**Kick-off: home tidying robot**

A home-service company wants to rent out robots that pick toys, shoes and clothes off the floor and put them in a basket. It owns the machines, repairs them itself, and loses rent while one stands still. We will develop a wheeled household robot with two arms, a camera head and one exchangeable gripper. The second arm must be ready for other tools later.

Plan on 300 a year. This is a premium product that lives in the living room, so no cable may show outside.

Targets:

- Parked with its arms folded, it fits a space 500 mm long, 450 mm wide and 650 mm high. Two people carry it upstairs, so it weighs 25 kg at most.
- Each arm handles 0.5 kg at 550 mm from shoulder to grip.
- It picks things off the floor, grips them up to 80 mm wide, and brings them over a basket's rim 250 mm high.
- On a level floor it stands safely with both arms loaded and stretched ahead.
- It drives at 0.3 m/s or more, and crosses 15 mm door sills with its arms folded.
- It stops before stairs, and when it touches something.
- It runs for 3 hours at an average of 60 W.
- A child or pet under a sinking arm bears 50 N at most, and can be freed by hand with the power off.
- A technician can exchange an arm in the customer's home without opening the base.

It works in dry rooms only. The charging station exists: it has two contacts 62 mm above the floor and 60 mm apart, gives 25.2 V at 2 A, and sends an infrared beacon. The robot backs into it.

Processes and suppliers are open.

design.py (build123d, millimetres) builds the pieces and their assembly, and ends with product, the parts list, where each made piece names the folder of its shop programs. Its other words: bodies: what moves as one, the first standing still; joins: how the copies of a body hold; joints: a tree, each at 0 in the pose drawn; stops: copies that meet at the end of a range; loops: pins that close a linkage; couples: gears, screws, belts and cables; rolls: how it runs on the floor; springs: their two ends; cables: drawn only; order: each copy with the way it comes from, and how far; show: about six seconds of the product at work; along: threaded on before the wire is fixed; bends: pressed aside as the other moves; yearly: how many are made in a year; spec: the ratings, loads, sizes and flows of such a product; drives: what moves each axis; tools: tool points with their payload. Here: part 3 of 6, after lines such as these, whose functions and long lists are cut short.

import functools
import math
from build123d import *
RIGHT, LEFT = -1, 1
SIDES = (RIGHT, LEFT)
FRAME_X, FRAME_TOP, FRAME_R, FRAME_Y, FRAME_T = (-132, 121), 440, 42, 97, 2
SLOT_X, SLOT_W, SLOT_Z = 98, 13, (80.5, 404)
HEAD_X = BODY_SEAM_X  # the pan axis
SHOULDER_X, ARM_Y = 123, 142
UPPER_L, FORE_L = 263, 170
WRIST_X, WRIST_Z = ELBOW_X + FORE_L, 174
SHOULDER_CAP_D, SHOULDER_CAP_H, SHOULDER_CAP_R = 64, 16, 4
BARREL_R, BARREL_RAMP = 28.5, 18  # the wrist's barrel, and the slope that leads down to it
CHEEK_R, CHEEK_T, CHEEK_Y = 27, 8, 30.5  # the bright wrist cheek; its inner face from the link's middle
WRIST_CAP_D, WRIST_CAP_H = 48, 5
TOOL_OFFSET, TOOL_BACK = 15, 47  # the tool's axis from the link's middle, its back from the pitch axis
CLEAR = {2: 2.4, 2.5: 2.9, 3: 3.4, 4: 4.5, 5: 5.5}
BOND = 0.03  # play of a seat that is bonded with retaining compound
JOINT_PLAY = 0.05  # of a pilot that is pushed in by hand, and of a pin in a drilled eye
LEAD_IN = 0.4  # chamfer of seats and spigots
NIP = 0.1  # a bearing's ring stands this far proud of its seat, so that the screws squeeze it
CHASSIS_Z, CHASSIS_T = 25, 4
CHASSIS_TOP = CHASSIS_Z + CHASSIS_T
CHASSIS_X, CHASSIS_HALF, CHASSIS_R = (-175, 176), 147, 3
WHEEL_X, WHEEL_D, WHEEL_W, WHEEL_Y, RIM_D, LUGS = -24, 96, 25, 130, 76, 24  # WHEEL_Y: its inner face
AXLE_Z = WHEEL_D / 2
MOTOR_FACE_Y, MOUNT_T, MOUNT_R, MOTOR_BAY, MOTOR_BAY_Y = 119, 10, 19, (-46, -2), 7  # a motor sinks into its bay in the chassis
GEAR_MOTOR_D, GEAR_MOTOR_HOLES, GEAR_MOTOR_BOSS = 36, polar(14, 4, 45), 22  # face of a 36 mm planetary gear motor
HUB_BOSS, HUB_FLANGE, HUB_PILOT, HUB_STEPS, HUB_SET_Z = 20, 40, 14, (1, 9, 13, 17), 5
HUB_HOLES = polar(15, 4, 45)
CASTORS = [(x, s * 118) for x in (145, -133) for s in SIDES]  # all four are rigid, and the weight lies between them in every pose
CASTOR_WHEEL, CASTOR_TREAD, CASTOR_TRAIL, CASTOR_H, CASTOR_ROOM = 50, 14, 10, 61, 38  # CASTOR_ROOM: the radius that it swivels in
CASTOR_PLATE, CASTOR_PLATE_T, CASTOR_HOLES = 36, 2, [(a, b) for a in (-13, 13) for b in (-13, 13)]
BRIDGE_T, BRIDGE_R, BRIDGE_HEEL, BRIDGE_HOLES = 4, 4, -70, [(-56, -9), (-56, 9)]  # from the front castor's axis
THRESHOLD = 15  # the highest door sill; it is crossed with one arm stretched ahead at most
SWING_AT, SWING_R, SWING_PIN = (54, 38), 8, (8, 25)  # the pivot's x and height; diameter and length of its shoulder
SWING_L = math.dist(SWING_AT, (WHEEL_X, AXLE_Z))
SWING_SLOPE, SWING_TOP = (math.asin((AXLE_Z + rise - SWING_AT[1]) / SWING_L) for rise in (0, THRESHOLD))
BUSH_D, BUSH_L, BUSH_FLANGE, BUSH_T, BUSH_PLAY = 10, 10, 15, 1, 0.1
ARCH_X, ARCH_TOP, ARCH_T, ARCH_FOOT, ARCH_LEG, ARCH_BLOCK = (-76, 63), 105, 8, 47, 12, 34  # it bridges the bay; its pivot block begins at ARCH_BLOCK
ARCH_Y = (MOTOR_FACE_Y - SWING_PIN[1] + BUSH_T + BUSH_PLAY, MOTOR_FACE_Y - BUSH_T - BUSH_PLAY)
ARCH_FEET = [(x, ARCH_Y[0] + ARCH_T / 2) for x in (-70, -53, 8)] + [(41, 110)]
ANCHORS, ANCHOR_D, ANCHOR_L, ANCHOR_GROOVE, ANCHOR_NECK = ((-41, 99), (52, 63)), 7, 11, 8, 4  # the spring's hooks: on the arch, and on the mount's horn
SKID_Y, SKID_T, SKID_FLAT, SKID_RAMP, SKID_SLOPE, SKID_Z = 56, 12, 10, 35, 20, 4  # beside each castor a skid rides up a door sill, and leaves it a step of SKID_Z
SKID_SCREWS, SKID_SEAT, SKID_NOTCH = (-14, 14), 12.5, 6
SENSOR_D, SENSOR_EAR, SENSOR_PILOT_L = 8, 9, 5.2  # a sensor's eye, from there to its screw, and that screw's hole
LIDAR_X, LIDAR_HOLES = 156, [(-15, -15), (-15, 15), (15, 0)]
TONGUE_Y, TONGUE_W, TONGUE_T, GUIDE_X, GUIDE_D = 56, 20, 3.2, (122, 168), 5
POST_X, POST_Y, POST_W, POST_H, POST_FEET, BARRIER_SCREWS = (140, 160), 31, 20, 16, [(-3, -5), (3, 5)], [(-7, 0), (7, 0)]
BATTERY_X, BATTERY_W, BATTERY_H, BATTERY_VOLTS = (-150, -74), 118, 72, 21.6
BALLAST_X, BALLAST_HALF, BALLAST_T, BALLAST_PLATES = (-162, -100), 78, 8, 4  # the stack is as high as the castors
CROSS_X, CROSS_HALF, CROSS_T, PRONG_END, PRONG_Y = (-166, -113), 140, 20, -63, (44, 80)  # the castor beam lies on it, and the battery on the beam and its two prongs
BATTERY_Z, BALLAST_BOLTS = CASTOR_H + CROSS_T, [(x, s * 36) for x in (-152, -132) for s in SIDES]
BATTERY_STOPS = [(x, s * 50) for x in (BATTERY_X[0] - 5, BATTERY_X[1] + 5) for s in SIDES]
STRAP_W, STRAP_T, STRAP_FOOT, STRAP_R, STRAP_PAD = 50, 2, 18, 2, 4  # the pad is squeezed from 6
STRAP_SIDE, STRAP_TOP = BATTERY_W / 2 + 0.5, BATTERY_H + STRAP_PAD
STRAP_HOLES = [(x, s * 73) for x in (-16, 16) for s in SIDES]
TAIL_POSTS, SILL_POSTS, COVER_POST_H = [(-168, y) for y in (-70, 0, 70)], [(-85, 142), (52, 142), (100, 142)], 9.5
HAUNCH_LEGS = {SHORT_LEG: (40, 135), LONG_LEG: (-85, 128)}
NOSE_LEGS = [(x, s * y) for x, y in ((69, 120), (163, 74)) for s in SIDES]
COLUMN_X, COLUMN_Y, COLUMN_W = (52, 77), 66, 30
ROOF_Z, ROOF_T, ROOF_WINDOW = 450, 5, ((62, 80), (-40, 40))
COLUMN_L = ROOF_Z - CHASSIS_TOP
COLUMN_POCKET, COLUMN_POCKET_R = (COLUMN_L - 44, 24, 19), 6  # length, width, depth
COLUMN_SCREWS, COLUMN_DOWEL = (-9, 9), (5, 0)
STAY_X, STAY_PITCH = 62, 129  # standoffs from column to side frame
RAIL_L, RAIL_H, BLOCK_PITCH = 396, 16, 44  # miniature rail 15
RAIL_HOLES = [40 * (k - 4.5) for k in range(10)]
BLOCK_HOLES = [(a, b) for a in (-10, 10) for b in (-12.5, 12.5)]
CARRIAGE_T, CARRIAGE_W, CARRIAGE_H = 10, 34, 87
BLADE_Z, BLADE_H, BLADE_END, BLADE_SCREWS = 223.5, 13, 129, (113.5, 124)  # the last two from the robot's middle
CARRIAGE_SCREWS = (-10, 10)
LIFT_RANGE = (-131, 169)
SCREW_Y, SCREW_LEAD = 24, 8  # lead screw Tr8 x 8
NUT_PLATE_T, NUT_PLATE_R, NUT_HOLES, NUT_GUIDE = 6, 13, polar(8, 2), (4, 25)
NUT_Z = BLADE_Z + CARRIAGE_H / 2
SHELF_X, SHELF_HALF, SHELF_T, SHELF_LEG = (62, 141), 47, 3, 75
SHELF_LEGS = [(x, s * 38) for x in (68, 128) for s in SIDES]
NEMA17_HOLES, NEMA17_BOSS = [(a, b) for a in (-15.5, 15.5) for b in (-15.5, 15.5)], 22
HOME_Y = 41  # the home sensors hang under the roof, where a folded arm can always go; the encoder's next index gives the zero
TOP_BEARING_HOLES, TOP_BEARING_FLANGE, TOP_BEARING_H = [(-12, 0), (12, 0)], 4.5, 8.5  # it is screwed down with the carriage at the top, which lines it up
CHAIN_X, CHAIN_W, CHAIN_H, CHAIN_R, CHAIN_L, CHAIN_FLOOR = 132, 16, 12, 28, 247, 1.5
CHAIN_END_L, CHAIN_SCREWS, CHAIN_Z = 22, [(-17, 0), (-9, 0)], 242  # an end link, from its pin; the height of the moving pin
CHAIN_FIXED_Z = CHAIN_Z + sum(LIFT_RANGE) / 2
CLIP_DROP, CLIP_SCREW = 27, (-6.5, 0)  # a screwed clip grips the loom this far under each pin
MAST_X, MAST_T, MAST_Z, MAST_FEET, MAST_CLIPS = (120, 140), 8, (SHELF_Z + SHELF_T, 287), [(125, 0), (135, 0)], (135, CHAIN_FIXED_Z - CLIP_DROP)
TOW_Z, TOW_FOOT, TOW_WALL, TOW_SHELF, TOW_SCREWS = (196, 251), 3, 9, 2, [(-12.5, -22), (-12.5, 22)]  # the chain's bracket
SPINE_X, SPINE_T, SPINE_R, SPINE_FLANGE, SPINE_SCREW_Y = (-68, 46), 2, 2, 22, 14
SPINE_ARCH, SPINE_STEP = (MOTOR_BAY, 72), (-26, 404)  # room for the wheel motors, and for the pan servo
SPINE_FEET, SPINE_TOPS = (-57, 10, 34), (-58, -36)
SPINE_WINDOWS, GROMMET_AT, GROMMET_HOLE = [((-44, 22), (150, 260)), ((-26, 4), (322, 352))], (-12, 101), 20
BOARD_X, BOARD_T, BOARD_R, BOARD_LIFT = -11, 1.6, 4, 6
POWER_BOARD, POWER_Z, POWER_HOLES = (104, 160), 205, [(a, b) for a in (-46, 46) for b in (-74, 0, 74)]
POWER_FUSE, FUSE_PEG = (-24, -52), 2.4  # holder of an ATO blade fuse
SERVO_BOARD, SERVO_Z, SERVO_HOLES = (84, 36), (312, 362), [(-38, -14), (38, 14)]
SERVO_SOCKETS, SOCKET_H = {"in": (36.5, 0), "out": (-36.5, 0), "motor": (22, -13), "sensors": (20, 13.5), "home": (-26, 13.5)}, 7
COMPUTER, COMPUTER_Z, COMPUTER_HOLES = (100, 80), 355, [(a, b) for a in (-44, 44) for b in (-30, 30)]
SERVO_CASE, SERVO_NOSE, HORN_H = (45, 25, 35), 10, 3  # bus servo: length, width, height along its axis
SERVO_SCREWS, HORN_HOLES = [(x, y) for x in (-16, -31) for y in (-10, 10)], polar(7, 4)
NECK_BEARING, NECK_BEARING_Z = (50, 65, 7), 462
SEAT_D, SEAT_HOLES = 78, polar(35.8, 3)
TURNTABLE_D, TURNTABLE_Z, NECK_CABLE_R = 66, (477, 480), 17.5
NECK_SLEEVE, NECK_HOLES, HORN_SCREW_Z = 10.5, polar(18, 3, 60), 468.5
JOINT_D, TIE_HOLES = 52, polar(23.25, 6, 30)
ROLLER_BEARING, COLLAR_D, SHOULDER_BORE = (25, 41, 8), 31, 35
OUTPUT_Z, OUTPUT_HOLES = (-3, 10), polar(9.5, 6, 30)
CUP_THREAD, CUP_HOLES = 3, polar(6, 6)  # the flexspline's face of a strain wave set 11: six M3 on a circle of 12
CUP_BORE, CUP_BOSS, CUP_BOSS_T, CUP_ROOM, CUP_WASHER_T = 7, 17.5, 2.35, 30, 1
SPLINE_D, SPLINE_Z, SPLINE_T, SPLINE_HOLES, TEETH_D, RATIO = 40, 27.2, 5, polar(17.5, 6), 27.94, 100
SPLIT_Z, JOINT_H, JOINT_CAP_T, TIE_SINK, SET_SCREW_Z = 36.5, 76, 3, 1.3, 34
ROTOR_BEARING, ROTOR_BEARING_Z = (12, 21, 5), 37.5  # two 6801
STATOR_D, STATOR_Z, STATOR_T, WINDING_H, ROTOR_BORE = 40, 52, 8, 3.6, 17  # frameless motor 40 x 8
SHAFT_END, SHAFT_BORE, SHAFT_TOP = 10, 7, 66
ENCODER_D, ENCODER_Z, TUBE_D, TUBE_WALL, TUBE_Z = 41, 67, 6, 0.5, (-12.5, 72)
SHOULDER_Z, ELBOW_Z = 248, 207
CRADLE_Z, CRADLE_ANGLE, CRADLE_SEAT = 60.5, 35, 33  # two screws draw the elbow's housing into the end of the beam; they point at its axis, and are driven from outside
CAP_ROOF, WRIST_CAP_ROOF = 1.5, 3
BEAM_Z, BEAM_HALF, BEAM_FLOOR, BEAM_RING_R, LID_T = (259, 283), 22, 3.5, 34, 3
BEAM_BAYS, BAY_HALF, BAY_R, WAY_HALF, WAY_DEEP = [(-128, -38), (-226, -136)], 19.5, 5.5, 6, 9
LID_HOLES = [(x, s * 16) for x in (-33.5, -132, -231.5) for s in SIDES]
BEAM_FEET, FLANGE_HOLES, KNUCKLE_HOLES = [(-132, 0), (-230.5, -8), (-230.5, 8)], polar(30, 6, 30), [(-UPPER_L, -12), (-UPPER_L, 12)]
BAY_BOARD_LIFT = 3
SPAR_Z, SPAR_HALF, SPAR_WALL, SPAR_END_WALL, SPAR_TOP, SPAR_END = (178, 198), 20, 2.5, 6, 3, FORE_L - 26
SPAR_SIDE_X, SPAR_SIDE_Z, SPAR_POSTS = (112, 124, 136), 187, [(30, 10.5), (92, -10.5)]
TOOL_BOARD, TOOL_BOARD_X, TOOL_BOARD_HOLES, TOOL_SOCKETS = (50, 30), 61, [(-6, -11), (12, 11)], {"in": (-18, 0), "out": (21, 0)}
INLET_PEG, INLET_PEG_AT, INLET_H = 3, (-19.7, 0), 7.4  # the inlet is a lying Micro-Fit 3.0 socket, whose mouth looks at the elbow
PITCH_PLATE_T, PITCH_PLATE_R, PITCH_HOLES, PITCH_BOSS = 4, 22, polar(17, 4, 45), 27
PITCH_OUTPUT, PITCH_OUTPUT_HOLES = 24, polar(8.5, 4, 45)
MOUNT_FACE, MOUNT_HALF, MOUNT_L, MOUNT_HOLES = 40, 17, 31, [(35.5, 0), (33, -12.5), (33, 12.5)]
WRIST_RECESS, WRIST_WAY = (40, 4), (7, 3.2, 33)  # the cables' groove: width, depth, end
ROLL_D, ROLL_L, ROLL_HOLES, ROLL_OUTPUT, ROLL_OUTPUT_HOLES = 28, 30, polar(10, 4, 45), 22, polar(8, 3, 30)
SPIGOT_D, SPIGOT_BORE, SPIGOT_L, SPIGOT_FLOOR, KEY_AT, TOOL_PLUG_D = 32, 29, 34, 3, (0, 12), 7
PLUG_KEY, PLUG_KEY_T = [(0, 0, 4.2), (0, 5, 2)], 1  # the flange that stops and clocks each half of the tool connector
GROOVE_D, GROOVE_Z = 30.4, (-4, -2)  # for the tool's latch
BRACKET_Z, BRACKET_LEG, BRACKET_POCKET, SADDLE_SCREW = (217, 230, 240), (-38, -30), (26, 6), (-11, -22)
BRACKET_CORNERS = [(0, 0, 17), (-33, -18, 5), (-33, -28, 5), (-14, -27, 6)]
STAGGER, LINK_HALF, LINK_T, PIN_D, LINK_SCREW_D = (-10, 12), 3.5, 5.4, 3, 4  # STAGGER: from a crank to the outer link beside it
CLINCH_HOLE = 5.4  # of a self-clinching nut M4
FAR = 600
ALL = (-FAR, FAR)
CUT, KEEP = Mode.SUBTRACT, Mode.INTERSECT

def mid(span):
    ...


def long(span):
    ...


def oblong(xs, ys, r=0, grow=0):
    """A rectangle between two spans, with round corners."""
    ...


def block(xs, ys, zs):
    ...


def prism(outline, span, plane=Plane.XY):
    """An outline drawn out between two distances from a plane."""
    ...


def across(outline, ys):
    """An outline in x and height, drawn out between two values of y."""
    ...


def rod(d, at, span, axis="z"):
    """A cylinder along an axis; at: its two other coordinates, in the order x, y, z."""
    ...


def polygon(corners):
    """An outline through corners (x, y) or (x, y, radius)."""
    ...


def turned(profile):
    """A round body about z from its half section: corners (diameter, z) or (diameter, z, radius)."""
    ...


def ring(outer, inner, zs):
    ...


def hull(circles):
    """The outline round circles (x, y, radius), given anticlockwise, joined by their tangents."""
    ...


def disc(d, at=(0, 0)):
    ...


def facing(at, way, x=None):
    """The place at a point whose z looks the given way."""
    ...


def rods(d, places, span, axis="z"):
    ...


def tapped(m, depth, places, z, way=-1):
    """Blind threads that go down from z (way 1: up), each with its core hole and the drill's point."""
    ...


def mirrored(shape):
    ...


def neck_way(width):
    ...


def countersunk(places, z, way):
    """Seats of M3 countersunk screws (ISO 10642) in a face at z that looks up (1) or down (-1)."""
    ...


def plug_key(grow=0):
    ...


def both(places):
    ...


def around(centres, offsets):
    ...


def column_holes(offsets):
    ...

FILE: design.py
COLUMN_BOLTS = column_holes([(0, y) for y in COLUMN_SCREWS])
COLUMN_DOWELS = column_holes([COLUMN_DOWEL])
ARCH_BOLTS = both(ARCH_FEET)
BRIDGE_BOLTS = around(CASTORS[:2], BRIDGE_HOLES)
SKIDS = both([(x, SKID_Y) for x, _ in CASTORS[::2]])
SKID_BOLTS = around(SKIDS, [(x, 0) for x in SKID_SCREWS])
REAR_CASTOR_BOLTS = around(CASTORS[2:], CASTOR_HOLES)
GUIDES = both([(x, TONGUE_Y) for x in GUIDE_X])
POST_BOLTS = around(both([(mid(POST_X), POST_Y)]), POST_FEET)
LIDAR_BOLTS = around([(LIDAR_X, 0)], LIDAR_HOLES)
STRAP_BOLTS = around([(mid(BATTERY_X), 0)], STRAP_HOLES)
SPINE_BOLTS = [(x, SPINE_SCREW_Y) for x in SPINE_FEET]
BUFFERS = both([(SLOT_X, COLUMN_Y)])
LEAD_SCREWS = both([(SLOT_X, SCREW_Y)])
COVER_BOLTS, HAUNCH_BOLTS = TAIL_POSTS + both(SILL_POSTS), both(HAUNCH_LEGS.values())
HOME_BOLTS = both([(SLOT_X + SENSOR_EAR, HOME_Y)])
TOP_BEARING_BOLTS = around(LEAD_SCREWS, TOP_BEARING_HOLES)
PAN_BOLTS = around([(HEAD_X, 0)], SERVO_SCREWS[:2])
SEAT_BOLTS = around([(HEAD_X, 0)], SEAT_HOLES)
CHASSIS_TAPPED = {3: SKID_BOLTS, 4: BUFFERS + BRIDGE_BOLTS + GUIDES}
CHASSIS_REAMED = {3.97: COLUMN_DOWELS}
ROOF_TAPPED = {3: HOME_BOLTS + TOP_BEARING_BOLTS, 4: BUFFERS}
ROOF_DRILLED = {CLEAR[2]: PAN_BOLTS, CLEAR[3]: SEAT_BOLTS, CLEAR[4]: [(x, SPINE_SCREW_Y) for x in SPINE_TOPS]}
NUT_PLATE_TAPPED = {3: NUT_HOLES}
NUT_PLATE_DRILLED = {CLEAR[4]: [(0, COLUMN_Y - SCREW_Y + y) for y in CARRIAGE_SCREWS]}
LID_TAPPED = {3: KNUCKLE_HOLES}
LID_DRILLED = {CLEAR[3]: around([(-UPPER_L, 0)], TIE_HOLES)}
PITCH_PLATE_DRILLED = {CLEAR[2.5]: PITCH_HOLES, CLEAR[3]: [(x - FORE_L, SPAR_SIDE_Z - WRIST_Z) for x in SPAR_SIDE_X]}
CHASSIS_DRILLED = {CLEAR[3]: COVER_BOLTS + HAUNCH_BOLTS + NOSE_LEGS + POST_BOLTS + LIDAR_BOLTS}


def plate(outline, thickness, *holes):
    """A flat piece: its outline, then holes {diameter: places}."""
    with BuildPart() as part:
        with BuildSketch():
            add(outline)
            for d, places in (item for group in holes for item in group.items()):
                with Locations(*places):
                    Circle(d / 2, mode=CUT)
        extrude(amount=thickness)
    return part.part


def make_chassis():
    """Of steel, to keep the robot's weight low. The castors swivel in its cut-away corners."""
    (front, y), (rear, _), r = *CASTORS[1::2], CASTOR_ROOM
    half = [(CHASSIS_X[0], y - r, CHASSIS_R), (rear + r, y - r, r), (rear + r, CHASSIS_HALF, CHASSIS_R), (front - r, CHASSIS_HALF, CHASSIS_R), (front - r, y - r, r), (CHASSIS_X[1], y - r, CHASSIS_R)]
    with BuildSketch() as outline:
        add(polygon([(a, -b, c) for a, b, c in half] + half[::-1]))
        for s in SIDES:
            add(oblong((WHEEL_X - WHEEL_D / 2 - 2, WHEEL_X + WHEEL_D / 2 + 2), (s * (WHEEL_Y - 0.9), s * FAR), 1.5), mode=CUT)
            add(oblong(MOTOR_BAY, (s * MOTOR_BAY_Y, s * FAR), CHASSIS_R), mode=CUT)
    cut = {CLEAR[4]: ARCH_BOLTS + SHELF_LEGS + SPINE_BOLTS, CLEAR[5]: COLUMN_BOLTS + BALLAST_BOLTS, LIFT_ENCODER_D + 2: LEAD_SCREWS}
    return plate(outline.sketch, CHASSIS_T, cut, CHASSIS_DRILLED, CHASSIS_TAPPED, CHASSIS_REAMED)


def make_castor_bridge():
    """About a front castor's axis."""
    t, r, low, high, web, end = BRIDGE_T, BRIDGE_R, CHASSIS_TOP, CASTOR_H, -CASTOR_ROOM, CASTOR_PLATE / 2
    section = polygon([(BRIDGE_HEEL, low), (web, low, r + t), (web, high, r), (end, high), (end, high + t), (web - t, high + t, r + t), (web - t, low + t, r), (BRIDGE_HEEL, low + t)])
    with BuildPart() as bridge:
        add(across(section, (-end, end)))
        add(rods(CLEAR[4], BRIDGE_HOLES, ALL) + rods(3, CASTOR_HOLES, ALL), mode=CUT)
    return bridge.part

CROSS_DEPTH, BALLAST_DEPTH = 7.5, 11  # of blind threads


def castor_beam_outline():
    (rear, front), (inner, outer) = CROSS_X, PRONG_Y
    half = [(rear, CROSS_HALF, 8), (front, CROSS_HALF, 5), (front, outer, 5), (PRONG_END, outer, 5), (PRONG_END, inner, 5), (front, inner, 5)]
    return polygon([(x, -y, r) for x, y, r in half] + half[::-1])


def make_castor_beam():
    with BuildPart() as beam:
        add(prism(castor_beam_outline(), (0, CROSS_T)))
        add(tapped(4, CROSS_DEPTH, STRAP_BOLTS + BATTERY_STOPS, CROSS_T), mode=CUT)
        add(tapped(3, CROSS_DEPTH, REAR_CASTOR_BOLTS, 0, 1) + tapped(5, BALLAST_DEPTH, BALLAST_BOLTS, 0, 1), mode=CUT)
    return beam.part


def make_ballast():
    """With the castor beam it outweighs both arms, stretched ahead and loaded; on a slope of over 3 degrees they must be folded."""
    return plate(oblong(BALLAST_X, (-BALLAST_HALF, BALLAST_HALF), 5), BALLAST_T, {CLEAR[5]: BALLAST_BOLTS})


def skid_outline():
    """In x and height, about a castor's axis."""
    end = SKID_FLAT / 2 + SKID_RAMP
    half = [(SKID_FLAT / 2, SKID_Z, 10), (end, SKID_Z + SKID_RAMP * math.tan(math.radians(SKID_SLOPE)), 2), (end, CHASSIS_Z, 0)]
    with BuildSketch() as outline:
        add(polygon(half + [(-x, z, r) for x, z, r in half[::-1]]))
        add([disc(SKID_NOTCH, (x - CASTORS[0][0], CHASSIS_Z)) for x in GUIDE_X], mode=CUT)  # clear the tips of the bumper's guides
    return outline.sketch


def make_skid():
    screws = [(x, SKID_T / 2) for x in SKID_SCREWS]
    with BuildPart() as skid:
        add(prism(skid_outline(), (0, SKID_T)))
        add(rods(CLEAR[3], screws, ALL, "y") + rods(6, screws, (0, SKID_SEAT), "y"), mode=CUT)
    return skid.part


def make_motor_shelf():
    cut = {NEMA17_BOSS + 0.2: LEAD_SCREWS, CLEAR[3]: around(LEAD_SCREWS, NEMA17_HOLES), CLEAR[4]: SHELF_LEGS + MAST_FEET}
    return plate(oblong(SHELF_X, (-SHELF_HALF, SHELF_HALF), 5), SHELF_T, cut)


def make_roof_plate():
    half = [(SPINE_X[0], 26, 6), (-18, 26, 10), (14, 48, 10), (COLUMN_X[0] - 6, COLUMN_Y + COLUMN_W / 2 + 1, 8), (SLOT_X + 24, COLUMN_Y + COLUMN_W / 2 + 1, 24)]
    with BuildSketch() as outline:
        add(polygon([(x, -y, r) for x, y, r in half] + half[::-1]))
        with BuildSketch(mode=CUT):  # the neck's stub, and the sweep of its cable
            add(disc(2 * NECK_CABLE_R + 13, (HEAD_X, 0)))
            add(oblong((HEAD_X - 5, FAR), ALL), mode=KEEP)
            add(disc(26, (HEAD_X, 0)))
        add(oblong(*ROOF_WINDOW, 8), mode=CUT)
    return plate(outline.sketch, ROOF_T, {CLEAR[5]: COLUMN_BOLTS, 10: LEAD_SCREWS}, ROOF_DRILLED, ROOF_TAPPED)


def make_nut_plate():
    end = COLUMN_Y - SCREW_Y + CARRIAGE_W / 2
    return plate(hull([(0, 0, NUT_PLATE_R), (0, end - 6, 6.5)]), NUT_PLATE_T, {11: [(0, 0)]}, NUT_PLATE_DRILLED, NUT_PLATE_TAPPED)


def make_upper_lid():
    near, far = (mid(xs) for xs in BEAM_BAYS)
    bus, (motor_x, motor_y) = SERVO_SOCKETS["in"][0] - 7, SERVO_SOCKETS["motor"]
    with BuildSketch() as outline:
        add(oblong((-UPPER_L, -29), (-BEAM_HALF, BEAM_HALF), 3))
        add(disc(JOINT_D, (-UPPER_L, 0)))
        add([oblong(xs, (-WAY_HALF, WAY_HALF), 3) for xs in ((-UPPER_L - WAY_HALF, far - bus), (far + bus, near - bus), (near + bus, 0))], mode=CUT)  # ways of the loom and its plugs
        add([oblong((x + way * motor_x - 10, x + way * motor_x + 10), (way * (motor_y + 4), -way * FAR), 3) for x, way in ((near, 1), (far, -1))], mode=CUT)  # the motors' plugs
    return plate(outline.sketch, LID_T, {CLEAR[3]: LID_HOLES}, LID_DRILLED, LID_TAPPED)


def make_pitch_plate():
    low = SPAR_Z[0] + 2 - WRIST_Z
    with BuildSketch() as outline:
        Circle(PITCH_PLATE_R)
        add(polygon([(SPAR_SIDE_X[0] - 6 - FORE_L, low, 3), (0, low), (0, PITCH_PLATE_R), (SPAR_SIDE_X[0] - 6 - FORE_L, PITCH_PLATE_R, 3)]))
        fillet(outline.vertices().sort_by_distance((-PITCH_PLATE_R, low, 0))[0], 3)
    return plate(outline.sketch, PITCH_PLATE_T, {PITCH_BOSS + 0.2: [(0, 0)]}, PITCH_PLATE_DRILLED)


def make_cup_washer():
    return plate(disc(CUP_BOSS), CUP_WASHER_T, {TUBE_D + 0.4: [(0, 0)], CLEAR[CUP_THREAD]: CUP_HOLES})


def spine_standoffs():
    """Each (x, height, side): the boards lie on the right, the computer on the left."""
    right = around([(BOARD_X, POWER_Z)], POWER_HOLES) + around([(BOARD_X, z) for z in SERVO_Z], SERVO_HOLES)
    return [(*at, RIGHT) for at in right] + [(*at, LEFT) for at in around([(BOARD_X, COMPUTER_Z)], COMPUTER_HOLES)]


def spine_cutouts():
    """In x and height."""
    (arch, arch_top), (step_x, step_z) = SPINE_ARCH, SPINE_STEP
    with BuildSketch() as cutouts:
        add(oblong(arch, (-FAR, arch_top), 8))
        add(oblong((step_x, FAR), (step_z, FAR), 8))
        for xs, zs in SPINE_WINDOWS:
            add(oblong(xs, zs, 8))
        with Locations(*[at[:2] for at in spine_standoffs()]):
            Circle(2.1)
        add(disc(GROMMET_HOLE, GROMMET_AT))
    return cutouts.sketch


def make_spine():
    t, r, low, high = SPINE_T, SPINE_R, CHASSIS_TOP, ROOF_Z
    section = polygon([(SPINE_FLANGE, low), (SPINE_FLANGE, low + t), (t / 2, low + t, r), (t / 2, high - t, r), (SPINE_FLANGE, high - t), (SPINE_FLANGE, high), (-t / 2, high, r + t), (-t / 2, low, r + t)])
    with BuildPart() as spine:
        add(prism(section, SPINE_X, Plane.YZ))
        add(across(spine_cutouts(), ALL), mode=CUT)
        add(rods(CLINCH_HOLE, SPINE_BOLTS, (0, low + t)), mode=CUT)
        add(rods(CLINCH_HOLE, [(x, SPINE_SCREW_Y) for x in SPINE_TOPS], (high - t, high)), mode=CUT)
    return spine.part


def make_battery_strap():
    t, r, side, top = STRAP_T, STRAP_R, STRAP_SIDE, STRAP_TOP
    end = side + t + STRAP_FOOT
    inside, outside = [(end, 0), (side, 0, r + t), (side, top, r)], [(side + t, top + t, r + t), (side + t, t, r), (end, t)]
    other = lambda corners: [(-c[0], *c[1:]) for c in corners[::-1]]
    with BuildPart() as strap:
        add(prism(polygon(inside + other(inside) + other(outside) + outside), (-STRAP_W / 2, STRAP_W / 2), Plane.YZ))
        add(rods(CLEAR[4], STRAP_HOLES, ALL), mode=CUT)
    return strap.part


def board(size, holes):
    return plate(oblong((-size[0] / 2, size[0] / 2), (-size[1] / 2, size[1] / 2), BOARD_R), BOARD_T, {3.2: holes})


def make_power_board():
    with BuildPart() as part:
        add(board(POWER_BOARD, POWER_HOLES))
        add(rod(FUSE_PEG, POWER_FUSE, ALL), mode=CUT)
    return part.part


def make_servo_board():
    return board(SERVO_BOARD, SERVO_HOLES)


def make_tool_board():
    with BuildPart() as part:
        add(board(TOOL_BOARD, TOOL_BOARD_HOLES))
        add(rod(INLET_PEG, INLET_PEG_AT, ALL), mode=CUT)
    return part.part


FOOT_DEPTH, COLUMN_DEPTH, LID_DEPTH, FLANGE_DEPTH, MOUNT_DEPTH = 9, 14, 7, 8, 6  # of blind threads
COLUMN_DOWEL_HOLE = (3.8, 8, 4.02)  # drill, depth, reamer
COLLAR_BORE, TUBE_HOLE, KEY_HOLE = ROLLER_BEARING[0] + 0.02, TUBE_D + 0.5, PIN_D - 0.03
COLLAR_DEEP = NIP - OUTPUT_Z[0]


MOUNT_PIVOT, MOUNT_HORN = ((x - WHEEL_X, z - AXLE_Z) for x, z in (SWING_AT, ANCHORS[1]))


def wheel_mount_outline():
    """In x and height, about the axle."""
    with BuildSketch() as outline:
        Circle(MOUNT_R)
        add([hull([(0, 0, SWING_R), (*MOUNT_PIVOT, SWING_R)]), hull([(*MOUNT_PIVOT, SWING_R), (*MOUNT_HORN, 6)])])
        nooks = [(MOUNT_R, SWING_R), (MOUNT_R, -SWING_R), (MOUNT_PIVOT[0] - SWING_R, MOUNT_PIVOT[1] + SWING_R)]
        fillet([outline.vertices().sort_by_distance((*at, 0))[0] for at in nooks], 7)
    return outline.sketch


def seat(d, z, way=-1):
    """The lead-in at the mouth of a bore that goes down from z (way 1: up)."""
    return turned([(0, z), (d + 2 * LEAD_IN, z), (d, z + way * LEAD_IN), (0, z + way * LEAD_IN)])


def make_wheel_mount():
    bore = GEAR_MOTOR_BOSS + BOND  # it takes the motor's boss and a 608 bearing, from either face
    with BuildPart() as mount:
        add(plate(wheel_mount_outline(), MOUNT_T, {bore: [(0, 0)], CLEAR[3]: GEAR_MOTOR_HOLES, 5: [MOUNT_HORN], 6: [MOUNT_PIVOT]}))
        add([seat(bore, MOUNT_T), seat(bore, 0, 1)], mode=CUT)
    return mount.part


LARGE_BUFFER = (15, BLADE_Z - CARRIAGE_H / 2 + LIFT_RANGE[0] - CHASSIS_TOP)
SMALL_BUFFER = (10, ROOF_Z - NUT_Z - NUT_PLATE_T - LIFT_RANGE[1])
ARCH_BUFFER = (SWING_AT[0] - SWING_L * math.cos(SWING_TOP), ARCH_Y[0] + ARCH_T / 2)  # it meets the gearbox, and ends the wheel's rise
ARCH_CROWN = AXLE_Z + THRESHOLD + GEAR_MOTOR_D / 2 + SMALL_BUFFER[1]


def arch_outline():
    """In x and height."""
    (rear, front), (a, b), low = ARCH_X, (MOTOR_BAY[0], MOTOR_BAY[1] + 2), CHASSIS_TOP
    inside = [(a, low), (a, ARCH_CROWN, 12), (b, ARCH_CROWN, 12), (b, low)]
    outside = [(b + ARCH_LEG, ARCH_FOOT, 12), (b + ARCH_LEG, ARCH_TOP, 24), (a - ARCH_LEG, ARCH_TOP, 16), (a - ARCH_LEG, ARCH_FOOT, 9)]
    return polygon([(rear, low), *inside, (front, low), (front, ARCH_FOOT, 8), *outside, (rear, ARCH_FOOT, 4)])


def arch_block():
    return polygon([(ARCH_BLOCK, CHASSIS_TOP), (ARCH_X[1], CHASSIS_TOP), (ARCH_X[1], ARCH_FOOT, 8), (ARCH_BLOCK, ARCH_FOOT, 4)])


def make_left_wheel_arch():
    with BuildPart() as arch:
        add([across(arch_outline(), (ARCH_Y[0], ARCH_Y[0] + ARCH_T)), across(arch_block(), ARCH_Y)])
        add([rod(BUSH_D, SWING_AT, ALL, "y"), rod(5, ANCHORS[0], ALL, "y"), rod(4, ARCH_BUFFER, (ARCH_CROWN, ARCH_TOP))], mode=CUT)
        add([facing((SWING_AT[0], y, SWING_AT[1]), (0, way, 0)) * seat(BUSH_D, 0) for y, way in zip(ARCH_Y, SIDES)], mode=CUT)
        add(tapped(4, FOOT_DEPTH, ARCH_FEET, CHASSIS_TOP, 1), mode=CUT)
    return arch.part


def make_right_wheel_arch():
    return mirrored(make_left_wheel_arch())


MAST_HOLES = [(CHAIN_X, CHAIN_FIXED_Z + z) for z, _ in CHAIN_SCREWS] + [(CHAIN_X + CLIP_SCREW[0], z) for z in MAST_CLIPS]


def make_chain_mast():
    with BuildPart() as mast:
        add(block(MAST_X, (-MAST_T / 2, MAST_T / 2), MAST_Z))
        add(rods(3, MAST_HOLES, ALL, "y") + tapped(4, FOOT_DEPTH, MAST_FEET, MAST_Z[0], 1), mode=CUT)
    return mast.part


def column_pocket():
    length, width, _ = COLUMN_POCKET
    return oblong((-length / 2, length / 2), (-width / 2, width / 2), COLUMN_POCKET_R)


def make_column():
    """It lies along x, with the rail's face on z = 0 looking up."""
    deep, (pilot, depth, reamed) = long(COLUMN_X), COLUMN_DOWEL_HOLE
    with BuildPart() as column:
        add(block((-COLUMN_L / 2, COLUMN_L / 2), (-COLUMN_W / 2, COLUMN_W / 2), (-deep, 0)))
        add(prism(column_pocket(), (-deep, COLUMN_POCKET[2] - deep)), mode=CUT)
        add(rods(3, [(x, 0) for x in RAIL_HOLES], (-8, 0)), mode=CUT)
        add(rods(3, [(k * STAY_PITCH / 2, STAY_X - COLUMN_X[1]) for k in (-1, 1)], ALL, "y"), mode=CUT)
        for end in (-1, 1):
            with Locations(facing((end * COLUMN_L / 2, 0, -deep / 2), (end, 0, 0))):
                add(tapped(5, COLUMN_DEPTH, [(y, 0) for y in COLUMN_SCREWS], 0), mode=CUT)
        with Locations(facing((-COLUMN_L / 2, COLUMN_DOWEL[1], COLUMN_DOWEL[0] - deep / 2), (-1, 0, 0))):
            add(turned([(0, 0), (reamed, 0), (reamed, 0.5 - depth), (pilot, 0.5 - depth), (pilot, -depth), (0, -depth - 0.3 * pilot)]), mode=CUT)
    return column.part


CARRIAGE_HOLES = [(b, k * BLOCK_PITCH / 2 + a) for k in (-1, 1) for a, b in BLOCK_HOLES]
BLADE_HOLES = [(y - COLUMN_Y, 0) for y in BLADE_SCREWS]
CARRIAGE_SINK = 3.5


def carriage_outline():
    """Its x points outward from the rail, its y upward."""
    w, h, b = CARRIAGE_W / 2, CARRIAGE_H / 2, BLADE_H / 2
    half = [(-w, h, 1), (w, h, 1), (w, b, 6), (BLADE_END - COLUMN_Y, b, 1)]
    return polygon([(x, -y, r) for x, y, r in half] + half[::-1])


def make_carriage():
    with BuildPart() as carriage:
        add(plate(carriage_outline(), CARRIAGE_T, {CLEAR[3]: CARRIAGE_HOLES, CLEAR[5]: BLADE_HOLES, 3: TOW_SCREWS}))
        add(rods(6, CARRIAGE_HOLES, (CARRIAGE_T - CARRIAGE_SINK, CARRIAGE_T)), mode=CUT)
        for end in (-1, 1):  # both ends are tapped, so that one piece serves both sides
            with Locations(facing((0, end * CARRIAGE_H / 2, CARRIAGE_T / 2), (0, end, 0))):
                add(tapped(4, FOOT_DEPTH, [(x, 0) for x in CARRIAGE_SCREWS], 0), mode=CUT)
    return carriage.part


def collar(floor, face):
    """Clamps the inner ring of a joint's bearing, whose lower face lies at face; the output hub's pilot enters it."""
    bore = COLLAR_BORE
    return turned([(0, floor), (COLLAR_D, floor), (COLLAR_D, face), (bore + 2 * LEAD_IN, face), (bore, face - LEAD_IN), (bore, face - COLLAR_DEEP), (0, face - COLLAR_DEEP)])


def bracket_leg():
    with BuildSketch() as leg:
        add(hull(BRACKET_CORNERS))
        add(oblong((-FAR, BRACKET_LEG[1]), ALL), mode=KEEP)
    return leg.sketch


def make_left_bracket():
    low, under, top = BRACKET_Z
    with BuildPart() as bracket:
        add(prism(hull(BRACKET_CORNERS), (under, top)))
        add(prism(bracket_leg(), (low, under)))
        add(collar(top, SHOULDER_Z))
        add(rod(BRACKET_POCKET[0], (0, 0), (0, under + BRACKET_POCKET[1])), mode=CUT)
        add([rod(TUBE_HOLE, (0, 0), ALL), *rods(CLEAR[3], OUTPUT_HOLES, ALL), rod(3, SADDLE_SCREW, ALL)], mode=CUT)
        add(rods(5, [(y - ARM_Y, BLADE_Z) for y in BLADE_SCREWS], ALL, "x"), mode=CUT)
    return bracket.part


def make_right_bracket():
    return mirrored(make_left_bracket())


def beam_outline():
    with BuildSketch() as outline:
        Circle(BEAM_RING_R)
        add(oblong((19 - UPPER_L, 0), (-BEAM_HALF, BEAM_HALF)))
        fillet([v for v in outline.vertices() if -BEAM_RING_R < v.X < -1 and abs(v.Y) > 1], 8)
        add(disc(JOINT_D + 0.1, (-UPPER_L, 0)), mode=CUT)  # cradles the elbow's housing
    return outline.sketch


def beam_bay(xs):
    return oblong(xs, (-BAY_HALF, BAY_HALF), BAY_R)


def bay_screws():
    return around([(mid(xs), 0) for xs in BEAM_BAYS], SERVO_HOLES)


def beam_way():
    return hull([(-UPPER_L + 10, 0, WAY_HALF), (-10, 0, WAY_HALF)])


CRADLE_NOTCH_TOP = ELBOW_Z + CRADLE_Z + 3.5


def cradle_at(s):
    """On the elbow's axis, with its x along a cradle screw."""
    return Pos(-UPPER_L, 0) * Rot(0, 0, s * CRADLE_ANGLE)


def cradle_notch(s):
    return cradle_at(s) * oblong((CRADLE_SEAT, CRADLE_SEAT + 20), (-s * 5.5, s * 12), 2.7)


def make_upper_beam():
    low, high = BEAM_Z
    with BuildPart() as beam:
        add(prism(beam_outline(), BEAM_Z))
        add([rod(JOINT_D + JOINT_PLAY, (0, 0), ALL), seat(JOINT_D + JOINT_PLAY, high)], mode=CUT)
        add([prism(beam_bay(xs), (low + BEAM_FLOOR, high)) for xs in BEAM_BAYS], mode=CUT)
        add(prism(beam_way(), (high - WAY_DEEP, high)), mode=CUT)
        add(rods(3, bay_screws(), ALL), mode=CUT)
        for s in SIDES:
            add([prism(cradle_notch(s), (low, CRADLE_NOTCH_TOP)), cradle_at(s) * rod(CLEAR[3], (0, ELBOW_Z + CRADLE_Z), (0, CRADLE_SEAT), "x")], mode=CUT)
        add(tapped(3, LID_DEPTH, LID_HOLES, high), mode=CUT)
        add(tapped(3, FLANGE_DEPTH, FLANGE_HOLES + BEAM_FEET, low, 1), mode=CUT)
    return beam.part


def spar_outline():
    return polygon([(-SPAR_HALF, -SPAR_HALF, SPAR_HALF - 1), (SPAR_END, -SPAR_HALF, 1), (SPAR_END, SPAR_HALF, 1), (-SPAR_HALF, SPAR_HALF, SPAR_HALF - 1)])


def spar_pocket():
    w, narrow, step = SPAR_HALF - SPAR_WALL, SPAR_HALF - SPAR_END_WALL, SPAR_SIDE_X[0] - 6
    half = [(-w, w, w - 1), (step - 14, w, 10), (step, narrow, 10), (SPAR_END + 14, narrow, 7)]
    return polygon([(x, -y, r) for x, y, r in half] + half[::-1])


SPAR_BOARD_HOLES = [(TOOL_BOARD_X + x, -y) for x, y in TOOL_BOARD_HOLES]  # the tool board hangs face down in the spar


def make_fore_spar():
    low, high = SPAR_Z
    with BuildPart() as spar:
        add(prism(spar_outline(), SPAR_Z))
        add(collar(high, ELBOW_Z))
        add(prism(spar_pocket(), (low, high - SPAR_TOP)), mode=CUT)
        add([rod(TUBE_HOLE, (0, 0), ALL), *rods(CLEAR[3], OUTPUT_HOLES + both(SPAR_POSTS), ALL), *rods(3, SPAR_BOARD_HOLES, ALL)], mode=CUT)
        add(rods(3, [(x, SPAR_SIDE_Z) for x in SPAR_SIDE_X], ALL, "y"), mode=CUT)
    return spar.part


def cheek_outline():
    return hull([(0, 0, CHEEK_R), (MOUNT_FACE - 5, 5 - MOUNT_HALF, 5), (MOUNT_FACE - 5, MOUNT_HALF - 5, 5)])


def wrist_way(start):
    width, _, end = WRIST_WAY
    return hull([(start, 0, width / 2), (end - width / 2, 0, width / 2)])


CHEEK_SINK, CHEEK_PILOT, CHEEK_CHAMFER = 2.7, 1, 1


def make_wrist_cheek():
    """Its z points outward along the pitch axis."""
    with BuildPart() as cheek:
        add(prism(cheek_outline(), (0, CHEEK_T)))
        chamfer(cheek.edges().group_by(Axis.Z)[-1], CHEEK_CHAMFER)
        add(rod(WRIST_RECESS[0], (0, 0), (CHEEK_T - WRIST_RECESS[1], CHEEK_T)), mode=CUT)
        add([rod(PITCH_OUTPUT + JOINT_PLAY, (0, 0), (0, CHEEK_PILOT)), prism(wrist_way(0), (0, WRIST_WAY[1]))], mode=CUT)
        add(rods(CLEAR[3], PITCH_OUTPUT_HOLES, ALL) + rods(CLEAR[2.5], MOUNT_HOLES, ALL), mode=CUT)
        add(rods(5, MOUNT_HOLES, (CHEEK_T - CHEEK_SINK, CHEEK_T)), mode=CUT)
    return cheek.part


def roll_mount_outline(groove=True):
    with BuildSketch() as outline:
        add(oblong((BARREL_R - 2, MOUNT_FACE), (-MOUNT_HALF, MOUNT_HALF), 2))
        Circle(BARREL_R + 1, mode=CUT)
        if groove:
            add(wrist_way(BARREL_R - 5), mode=CUT)
    return outline.sketch


ROLL_Z, ROLL_SINK, ROLL_PILOT = TOOL_OFFSET - CHEEK_Y, 5, 10


def make_roll_mount():
    """In the cheek's coordinates."""
    screws = [(y, ROLL_Z + z) for y, z in ROLL_HOLES]
    with BuildPart() as mount:
        add(prism(roll_mount_outline(), (-MOUNT_L, 0)))
        add(tapped(2.5, MOUNT_DEPTH, MOUNT_HOLES, 0), mode=CUT)
        add([rod(ROLL_PILOT, (0, ROLL_Z), ALL, "x"), *rods(CLEAR[2], screws, ALL, "x"), *rods(4.5, screws, (0, MOUNT_FACE - ROLL_SINK), "x")], mode=CUT)
    return mount.part


def section(outside, inside):
    return turned(outside + inside[::-1])


def shaft_run(d, low, high, first=LEAD_IN, last=LEAD_IN):
    """An outer diameter with a chamfer at each end that has one."""
    return ([(d - 2 * first, low)] if first else []) + [(d, low + first), (d, high - last)] + ([(d - 2 * last, high)] if last else [])


def bore_run(d, low, high, first=LEAD_IN, last=LEAD_IN):
    return ([(d + 2 * first, low)] if first else []) + [(d, low + first), (d, high - last)] + ([(d + 2 * last, high)] if last else [])


ROLLER_T = ROLLER_BEARING[2]
WINDING_FLOOR = ROTOR_BEARING_Z + 2 * ROTOR_BEARING[2]
CUP_PILOT_TOP = OUTPUT_Z[1] + 1.5  # the flexspline is centred on its bore
ROTOR_Z = (STATOR_Z - 2, STATOR_Z + STATOR_T + 2)
GEAR_HOUSING = (shaft_run(JOINT_D, NIP, SPLIT_Z),
                bore_run(ROLLER_BEARING[1], NIP, ROLLER_T, last=0) + bore_run(SHOULDER_BORE, ROLLER_T, OUTPUT_Z[1] + 1, 0, 0) + bore_run(CUP_ROOM, OUTPUT_Z[1] + 1, SPLINE_Z, 0, 0) + bore_run(SPLINE_D + 0.02, SPLINE_Z, SPLIT_Z, first=0))
MOTOR_HOUSING = (shaft_run(SPLINE_D - 0.01, SPLIT_Z - 1.5, SPLIT_Z, last=0) + shaft_run(JOINT_D, SPLIT_Z, JOINT_H),
                 bore_run(17.5, SPLIT_Z - 1.5, ROTOR_BEARING_Z, 0, 0) + bore_run(ROTOR_BEARING[1] + BOND, ROTOR_BEARING_Z, WINDING_FLOOR, first=0) + bore_run(STATOR_D - 1.6, WINDING_FLOOR, STATOR_Z, 0, 0)
                 + bore_run(STATOR_D + 0.05, STATOR_Z, ENCODER_Z, 0, 0) + bore_run(ENCODER_D + 0.1, ENCODER_Z, JOINT_H, first=0))
OUTPUT_HUB = (shaft_run(ROLLER_BEARING[0], OUTPUT_Z[0], ROLLER_T, last=0) + shaft_run(COLLAR_D, ROLLER_T, OUTPUT_Z[1], first=0) + shaft_run(CUP_BORE - 0.01, OUTPUT_Z[1], CUP_PILOT_TOP, 0, 0),
              bore_run(TUBE_D + BOND, OUTPUT_Z[0], CUP_PILOT_TOP, last=0))
ROTOR_SHAFT = (shaft_run(SHAFT_END - 0.01, SPLINE_Z, ROTOR_BEARING_Z, last=0) + shaft_run(ROTOR_BEARING[0] + 0.01, ROTOR_BEARING_Z, WINDING_FLOOR, last=0) + shaft_run(14.5, WINDING_FLOOR, ROTOR_Z[0] - 1.5, 0, 0)
               + shaft_run(ROTOR_BORE + 2, ROTOR_Z[0] - 1.5, ROTOR_Z[0], 0, 0) + shaft_run(ROTOR_BORE - BOND, ROTOR_Z[0], ROTOR_Z[1] + 1, first=0) + shaft_run(ROTOR_BEARING[0] - BOND, ROTOR_Z[1] + 1, SHAFT_TOP, first=0),
               bore_run(SHAFT_BORE, SPLINE_Z, SHAFT_TOP, 0, 0))
ELBOW_RING = (shaft_run(JOINT_D, -JOINT_CAP_T, 0), bore_run(SHOULDER_BORE, -JOINT_CAP_T, 0, 0, 0))
FLANGE_TOP = BEAM_Z[0] - SHOULDER_Z
SHOULDER_FLANGE = (shaft_run(2 * BEAM_RING_R, -JOINT_CAP_T, FLANGE_TOP), bore_run(SHOULDER_BORE, -JOINT_CAP_T, 0, 0, 0) + bore_run(JOINT_D + JOINT_PLAY, 0, FLANGE_TOP, first=0))
SEAT_Z = (ROOF_Z + ROOF_T, NECK_BEARING_Z + NECK_BEARING[2])
NECK_SEAT = (shaft_run(SEAT_D, *SEAT_Z), bore_run(NECK_BEARING[1] - 4, SEAT_Z[0], NECK_BEARING_Z, 0, 0) + bore_run(NECK_BEARING[1] + BOND, NECK_BEARING_Z, SEAT_Z[1], first=0))
NECK_HUB = ([(0, ROOF_Z + HORN_H)] + shaft_run(23, ROOF_Z + HORN_H, NECK_BEARING_Z, last=0) + shaft_run(NECK_BEARING[0] + 0.01, NECK_BEARING_Z, SEAT_Z[1], last=0)
            + shaft_run(NECK_BEARING[0] + 4, SEAT_Z[1], TURNTABLE_Z[0], first=0) + [(0, TURNTABLE_Z[0])])
WHEEL_HUB = (shaft_run(12, 0, HUB_STEPS[0], 0, 0) + shaft_run(HUB_BOSS, HUB_STEPS[0], HUB_STEPS[1], last=0) + shaft_run(HUB_FLANGE, HUB_STEPS[1], HUB_STEPS[2]) + shaft_run(HUB_PILOT, HUB_STEPS[2], HUB_STEPS[3], first=0),
             bore_run(8.02, 0, HUB_STEPS[3], last=0))
TOOL_SPIGOT = (shaft_run(SPIGOT_D, -SPIGOT_L, 0, last=1),
               bore_run(SPIGOT_BORE, -SPIGOT_L, -SPIGOT_FLOOR - 1, last=0) + bore_run(ROLL_OUTPUT + JOINT_PLAY, -SPIGOT_FLOOR - 1, -SPIGOT_FLOOR, 0, 0) + bore_run(TOOL_PLUG_D + BOND, -SPIGOT_FLOOR, 0, 0, 0))
SHOULDER_CAP = ([(SHOULDER_CAP_D, 0), (SHOULDER_CAP_D, SHOULDER_CAP_H, SHOULDER_CAP_R), (0, SHOULDER_CAP_H)],
                [(SHOULDER_CAP_D - 2.4, 0), (SHOULDER_CAP_D - 2.4, SHOULDER_CAP_H - CAP_ROOF, SHOULDER_CAP_R - 1.2), (0, SHOULDER_CAP_H - CAP_ROOF)])

WRIST_CAP = (shaft_run(WRIST_RECESS[0] - 0.3, -3, 0, last=0) + [(WRIST_CAP_D, 0), (WRIST_CAP_D, WRIST_CAP_H, 2.5), (0, WRIST_CAP_H)], [(WRIST_RECESS[0] - 4, -3), (WRIST_RECESS[0] - 4, WRIST_CAP_H - WRIST_CAP_ROOF), (0, WRIST_CAP_H - WRIST_CAP_ROOF)])
TIE_DEPTH, SPLINE_DEPTH, CUP_DEPTH, OUTPUT_DEPTH, SEAT_DEPTH = 8, 6.5, 7.5, 8.2, 7


def make_gear_housing():
    with BuildPart() as housing:
        add(section(*GEAR_HOUSING))
        add(rods(CLEAR[3], TIE_HOLES, ALL), mode=CUT)
        add(tapped(2.5, SPLINE_DEPTH, SPLINE_HOLES, SPLINE_Z), mode=CUT)
    return housing.part


def make_motor_housing():
    with BuildPart() as housing:
        add(section(*MOTOR_HOUSING))
        add(tapped(3, TIE_DEPTH, TIE_HOLES, SPLIT_Z, 1) + tapped(3, TIE_DEPTH, TIE_HOLES, JOINT_H), mode=CUT)
        add([Rot(0, 0, s * CRADLE_ANGLE) * rod(3, (0, CRADLE_Z), (-JOINT_D, 0), "x") for s in SIDES], mode=CUT)
    return housing.part


def make_output_hub():
    with BuildPart() as hub:
        add(section(*OUTPUT_HUB))
        add(tapped(3, OUTPUT_DEPTH, OUTPUT_HOLES, OUTPUT_Z[0], 1) + tapped(CUP_THREAD, CUP_DEPTH, CUP_HOLES, OUTPUT_Z[1]), mode=CUT)
    return hub.part


def make_rotor_shaft():
    return section(*ROTOR_SHAFT)


def make_cable_tube():
    return ring(TUBE_D, TUBE_D - 2 * TUBE_WALL, TUBE_Z)


def make_elbow_ring():
    with BuildPart() as clamp:
        add(section(*ELBOW_RING))
        add(rods(CLEAR[3], TIE_HOLES, ALL), mode=CUT)
    return clamp.part


def make_shoulder_flange():
    with BuildPart() as flange:
        add(section(*SHOULDER_FLANGE))
        add(rods(CLEAR[3], TIE_HOLES + FLANGE_HOLES, ALL) + rods(6, TIE_HOLES, (-JOINT_CAP_T, TIE_SINK - JOINT_CAP_T)), mode=CUT)
    return flange.part


def make_neck_seat():
    with BuildPart() as part:
        add(section(*NECK_SEAT))
        add(tapped(3, SEAT_DEPTH, SEAT_HOLES, SEAT_Z[0], 1), mode=CUT)
    return part.part


def make_neck_hub():
    with BuildPart() as hub:
        add(turned(NECK_HUB))
        add(rods(CLEAR[3], HORN_HOLES, ALL) + rods(6, HORN_HOLES, (HORN_SCREW_Z, FAR)), mode=CUT)
        add([prism(neck_way(NECK_SLEEVE + 0.5), ALL), *tapped(3, SEAT_DEPTH, NECK_HOLES, TURNTABLE_Z[0])], mode=CUT)
    return hub.part


def make_wheel_hub():
    with BuildPart() as hub:
        add(section(*WHEEL_HUB))
        add(rods(3, HUB_HOLES, (HUB_STEPS[1], HUB_STEPS[2])), mode=CUT)
        add([rod(4, (0, HUB_SET_Z), (0, HUB_BOSS), axis) for axis in "xy"], mode=CUT)
    return hub.part


def make_tool_spigot():
    """Its face lies on z = 0 and looks at the tool."""
    with BuildPart() as spigot:
        add(section(*TOOL_SPIGOT))
        add([ring(SPIGOT_D + 1, GROOVE_D, GROOVE_Z), prism(plug_key(JOINT_PLAY), (-PLUG_KEY_T, 0))], mode=CUT)
        add(countersunk(ROLL_OUTPUT_HOLES, 0, 1), mode=CUT)
        add(rod(KEY_HOLE, KEY_AT, (-SPIGOT_FLOOR - 2, 0)), mode=CUT)
    return spigot.part


def make_shoulder_cap():
    return section(*SHOULDER_CAP)


def make_wrist_cap():
    return section(*WRIST_CAP)


# ---------------------------------------------------------------- standard parts
HEADS = {"ISO4762": {2: (3.8, 2), 2.5: (4.5, 2.5), 3: (5.5, 3), 4: (7, 4), 5: (8.5, 5)}, "ISO7380": {3: (5.7, 1.65), 4: (7.6, 2.2), 5: (9.5, 2.75)},
         "ISO10642": {3: (6.7, 1.86)}, "ISO7045": {3: (5.6, 2.4)}, "TAPPING": {2.2: (4.2, 1.83), 2.9: (5.5, 2.41)}}  # diameter, height


def hexagon(across_flats, zs):
    with BuildPart() as part:
        with BuildSketch(Plane.XY.offset(min(zs))):
            RegularPolygon(across_flats / 2, 6, major_radius=False)
        extrude(amount=long(zs))
    return part.part


@functools.cache
def make_standard(name):
    """A screw, washer, pin, insert, nut or magnet, by its standard's name."""
    kind, size = name.split()
    d, length = [float(n) for n in (size.lstrip("M") + "x0").split("x")[:2]]
    if kind == "ISO2338":
        return turned([(0, 0), (0.8 * d, 0), (d, 0.1 * d), (d, length - 0.1 * d), (0.8 * d, length), (0, length)])
    if kind == "MAGNET":
        return rod(d, (0, 0), (0, length))
    if kind == "ISO7089":
        return ring(7, 3.2, (0, 0.5))
    if kind == "INSERT":
        return ring(d + 1, d, (-length, 0))
    if kind == "STANDOFF":
        return ring(4.2, d, (0, length))
    if kind == "CLINCH":
        return turned([(d, -0.9), (CLINCH_HOLE, -0.9), (CLINCH_HOLE, 0), (7.9, 0), (7.9, 2), (d, 2)])
    if kind == "ISO10511":
        with BuildPart() as nut:
            add([hexagon(8, (0, 4.7)), turned([(0, 4.7), (7.5, 4.7), (6.4, 6.2), (0, 6.2)])])
            add(rod(d, (0, 0), ALL), mode=CUT)
        return nut.part
    head, high = HEADS[kind][d] if kind in HEADS else (d, 0)
    tip = [(0, -length), (0.5 * d, -length), (d, 0.8 * d - length)] if kind == "TAPPING" else [(0, -length), (0.8 * d, -length), (d, 0.1 * d - length)]
    tops = {"ISO4762": [(d, 0), (head, 0), (head, high, 0.1 * d), (0, high)], "ISO4026": [(d, 0), (0, 0)], "ISO10642": [(d, -high), (head, 0), (0, 0)],
            "ISO7380": [(d, 0), (head, 0), (head, 0.2 * high), (0.75 * head, 0.75 * high), (0.5 * head, high), (0, high)]}
    top = tops.get(kind, [(d, 0), (head, 0), (head, high, 0.6 * high), (0, high)])
    with BuildPart() as screw:
        add(turned(tip + top))
        add(hexagon(0.8 * d if kind == "ISO4762" else 0.5 * d, (top[-1][1] - 0.4 * d, top[-1][1])), mode=CUT)
    return screw.part


BEARINGS = {"608": (8, 12.5, 22, 7), "6801": (12, 14.9, 21, 5)}  # bore, inner ring, outside, width


def make_inner_ring(number):
    bore, between, _, width = BEARINGS[number]
    return ring(between, bore, (0, width))


def make_outer_ring(number):
    _, between, outside, width = BEARINGS[number]
    rim = outside - 0.25 * (outside - between)
    return turned([(between + 0.2, 0.3), (rim, 0.3), (rim, 0), (outside, 0), (outside, width), (rim, width), (rim, width - 0.3), (between + 0.2, width - 0.3)])


def roller_track(play):
    """The row of rollers is drawn as a ridge on the inner ring"""
    return [(32.7 + play + out, z) for out, z in ((0, 0), (0, ROLLER_T / 2 - 2), (4, ROLLER_T / 2), (0, ROLLER_T / 2 + 2), (0, ROLLER_T))]


def make_roller_outer():
    return turned([(ROLLER_BEARING[1], 0), (ROLLER_BEARING[1], ROLLER_T)] + roller_track(0.1)[::-1])


def make_roller_inner():
    return turned([(ROLLER_BEARING[0], ROLLER_T), (ROLLER_BEARING[0], 0)] + roller_track(-0.1))


def make_neck_outer():
    return ring(NECK_BEARING[1], mid(NECK_BEARING) + 0.1, (0, NECK_BEARING[2]))


def make_neck_inner():
    return ring(mid(NECK_BEARING) - 0.1, NECK_BEARING[0], (0, NECK_BEARING[2]))


SHOULDER_SCREWS = {"Bumper guide": ((GUIDE_D, 4), (4, 4), (14, 2.5)), "Link screw": ((LINK_SCREW_D, 6), (3, 7), (7, 3)),
                   "Wheel pivot": (SWING_PIN, (6, 11), (13, 5.5)), "Nut guide": (NUT_GUIDE, (3, 6), (6.5, 3))}  # diameter and length of shoulder, thread and head


def make_shoulder_screw(name):
    (d, shoulder), (m, thread), (head, high) = SHOULDER_SCREWS[name]
    with BuildPart() as screw:
        add(turned([(0, -thread), (m, -thread), (m, 0), (d, 0), (d, shoulder), (head, shoulder), (head, shoulder + high, 0.4), (0, shoulder + high)]))
        add(hexagon(d / 2, (shoulder + 0.4 * high, shoulder + high)), mode=CUT)
    return screw.part


def make_pivot_bush():
    """Its flange lies on z = 0; it is made a little larger than its seat."""
    bore, outside, end = SWING_PIN[0] + JOINT_PLAY, BUSH_D + 0.04, BUSH_T - BUSH_L
    return turned([(bore, end), *shaft_run(outside, end, 0, last=0), (BUSH_FLANGE, 0), (BUSH_FLANGE, BUSH_T), (bore, BUSH_T)])


def make_spring_anchor():
    groove = [(d, ANCHOR_GROOVE + z) for d, z in ((ANCHOR_D, -1.3), (ANCHOR_NECK, -1), (ANCHOR_NECK, 1), (ANCHOR_D, 1.3))]
    with BuildPart() as anchor:
        add(turned([(0, -ARCH_T), (5, -ARCH_T), (5, 0), (ANCHOR_D, 0), *groove, (ANCHOR_D, ANCHOR_L, 0.4), (0, ANCHOR_L)]))
        add(hexagon(2.5, (ANCHOR_L - 1.5, ANCHOR_L)), mode=CUT)
    return anchor.part


def make_finger_pin():
    return make_standard("ISO2338 3x20")  # without the knurl that bites into the finger's upper cheek


def make_shelf_leg():
    with BuildPart() as leg:
        add(hexagon(7, (0, SHELF_LEG)))
        add([rod(4, (0, 0), (0, 10)), rod(4, (0, 0), (SHELF_LEG - 10, SHELF_LEG))], mode=CUT)
    return leg.part


STAY_L, STUD_L = FRAME_Y - COLUMN_Y - COLUMN_W / 2, 6


def make_standoff(length):
    """With a stud M3 at one end and a thread in the other."""
    with BuildPart() as standoff:
        add([hexagon(5.5, (0, length)), rod(3, (0, 0), (-STUD_L, 0))])
        add(rod(3, (0, 0), (length - STUD_L, length)), mode=CUT)
    return standoff.part


def make_spacer():
    return ring(6, 3.2, (0, BAY_BOARD_LIFT))


def make_buffer(d, high):
    return turned([(0, -4), (4, -4), (4, 0), (d, 0), (d, high, 1.5), (0, high)])


GEARBOX_L, MOTOR_CAN_L, MOTOR_SHAFT_L, MOTOR_FLAT = 39.5, 71, 20, 3


def make_wheel_gearbox():
    with BuildPart() as gearbox:
        add(turned([(0, -GEARBOX_L), (GEAR_MOTOR_D, -GEARBOX_L), (GEAR_MOTOR_D, 0), (GEAR_MOTOR_BOSS - 0.05, 0), (GEAR_MOTOR_BOSS - 0.05, 2.5), (8.1, 2.5), (8.1, -8), (0, -8)]))
        add(rods(3, GEAR_MOTOR_HOLES, (-7, 0)), mode=CUT)
    return gearbox.part


def make_wheel_motor():
    end = -GEARBOX_L - MOTOR_CAN_L
    return turned([(0, end), (32, end, 1), (32, end + 14), (35.8, end + 14, 1), (35.8, -GEARBOX_L), (0, -GEARBOX_L)])


def make_wheel_shaft():
    with BuildPart() as shaft:
        add(rod(7.98, (0, 0), (-7.9, MOTOR_SHAFT_L)))  # 8 f7
        add(block((MOTOR_FLAT, 5), (-5, 5), (MOTOR_SHAFT_L - 15, MOTOR_SHAFT_L)), mode=CUT)
    return shaft.part


def make_tyre():
    with BuildPart() as tyre:
        add(turned([(RIM_D + 0.1, 0), (WHEEL_D, 0, 3), (WHEEL_D, WHEEL_W, 3), (RIM_D + 0.1, WHEEL_W)]))
        with PolarLocations(WHEEL_D / 2, LUGS, 180 / LUGS):
            Box(5, 4, 3 * WHEEL_W, mode=CUT)
    return tyre.part


CASTOR_AXLE, CASTOR_RACE = (-CASTOR_TRAIL, CASTOR_WHEEL / 2 - CASTOR_H), 26


def make_castor_housing():
    """The top of its plate lies on z = 0."""
    half = CASTOR_PLATE / 2
    with BuildPart() as housing:
        add(prism(oblong((-half, half), (-half, half), 4), (-CASTOR_PLATE_T, 0)))
        add(turned([(0, -8.5), (12, -8.5), (12, -7.1), (8, -7.1), (8, -4), (CASTOR_RACE, -4), (CASTOR_RACE, -1), (0, -1)]))
        add(rods(CLEAR[3], CASTOR_HOLES, ALL), mode=CUT)
    return housing.part


def make_castor_fork():
    (x, z), gap = CASTOR_AXLE, CASTOR_TREAD / 2 + 0.2
    with BuildPart() as fork:
        add(ring(CASTOR_RACE, 8.1, (-7, -4.1)))
        add([across(polygon([(-9, -6), (x - 6, z - 5, 4), (x + 4, z - 5, 4), (9, -6)]), (s * gap, s * (gap + 1.8))) for s in SIDES])
        add(rod(6, CASTOR_AXLE, (-gap - 1, gap + 1), "y"))
    return fork.part


def make_castor_wheel():
    half = CASTOR_TREAD / 2
    return turned([(6.1, -half), (CASTOR_WHEEL, -half, 4), (CASTOR_WHEEL, half, 4), (6.1, half)])


SENSOR_T = 2
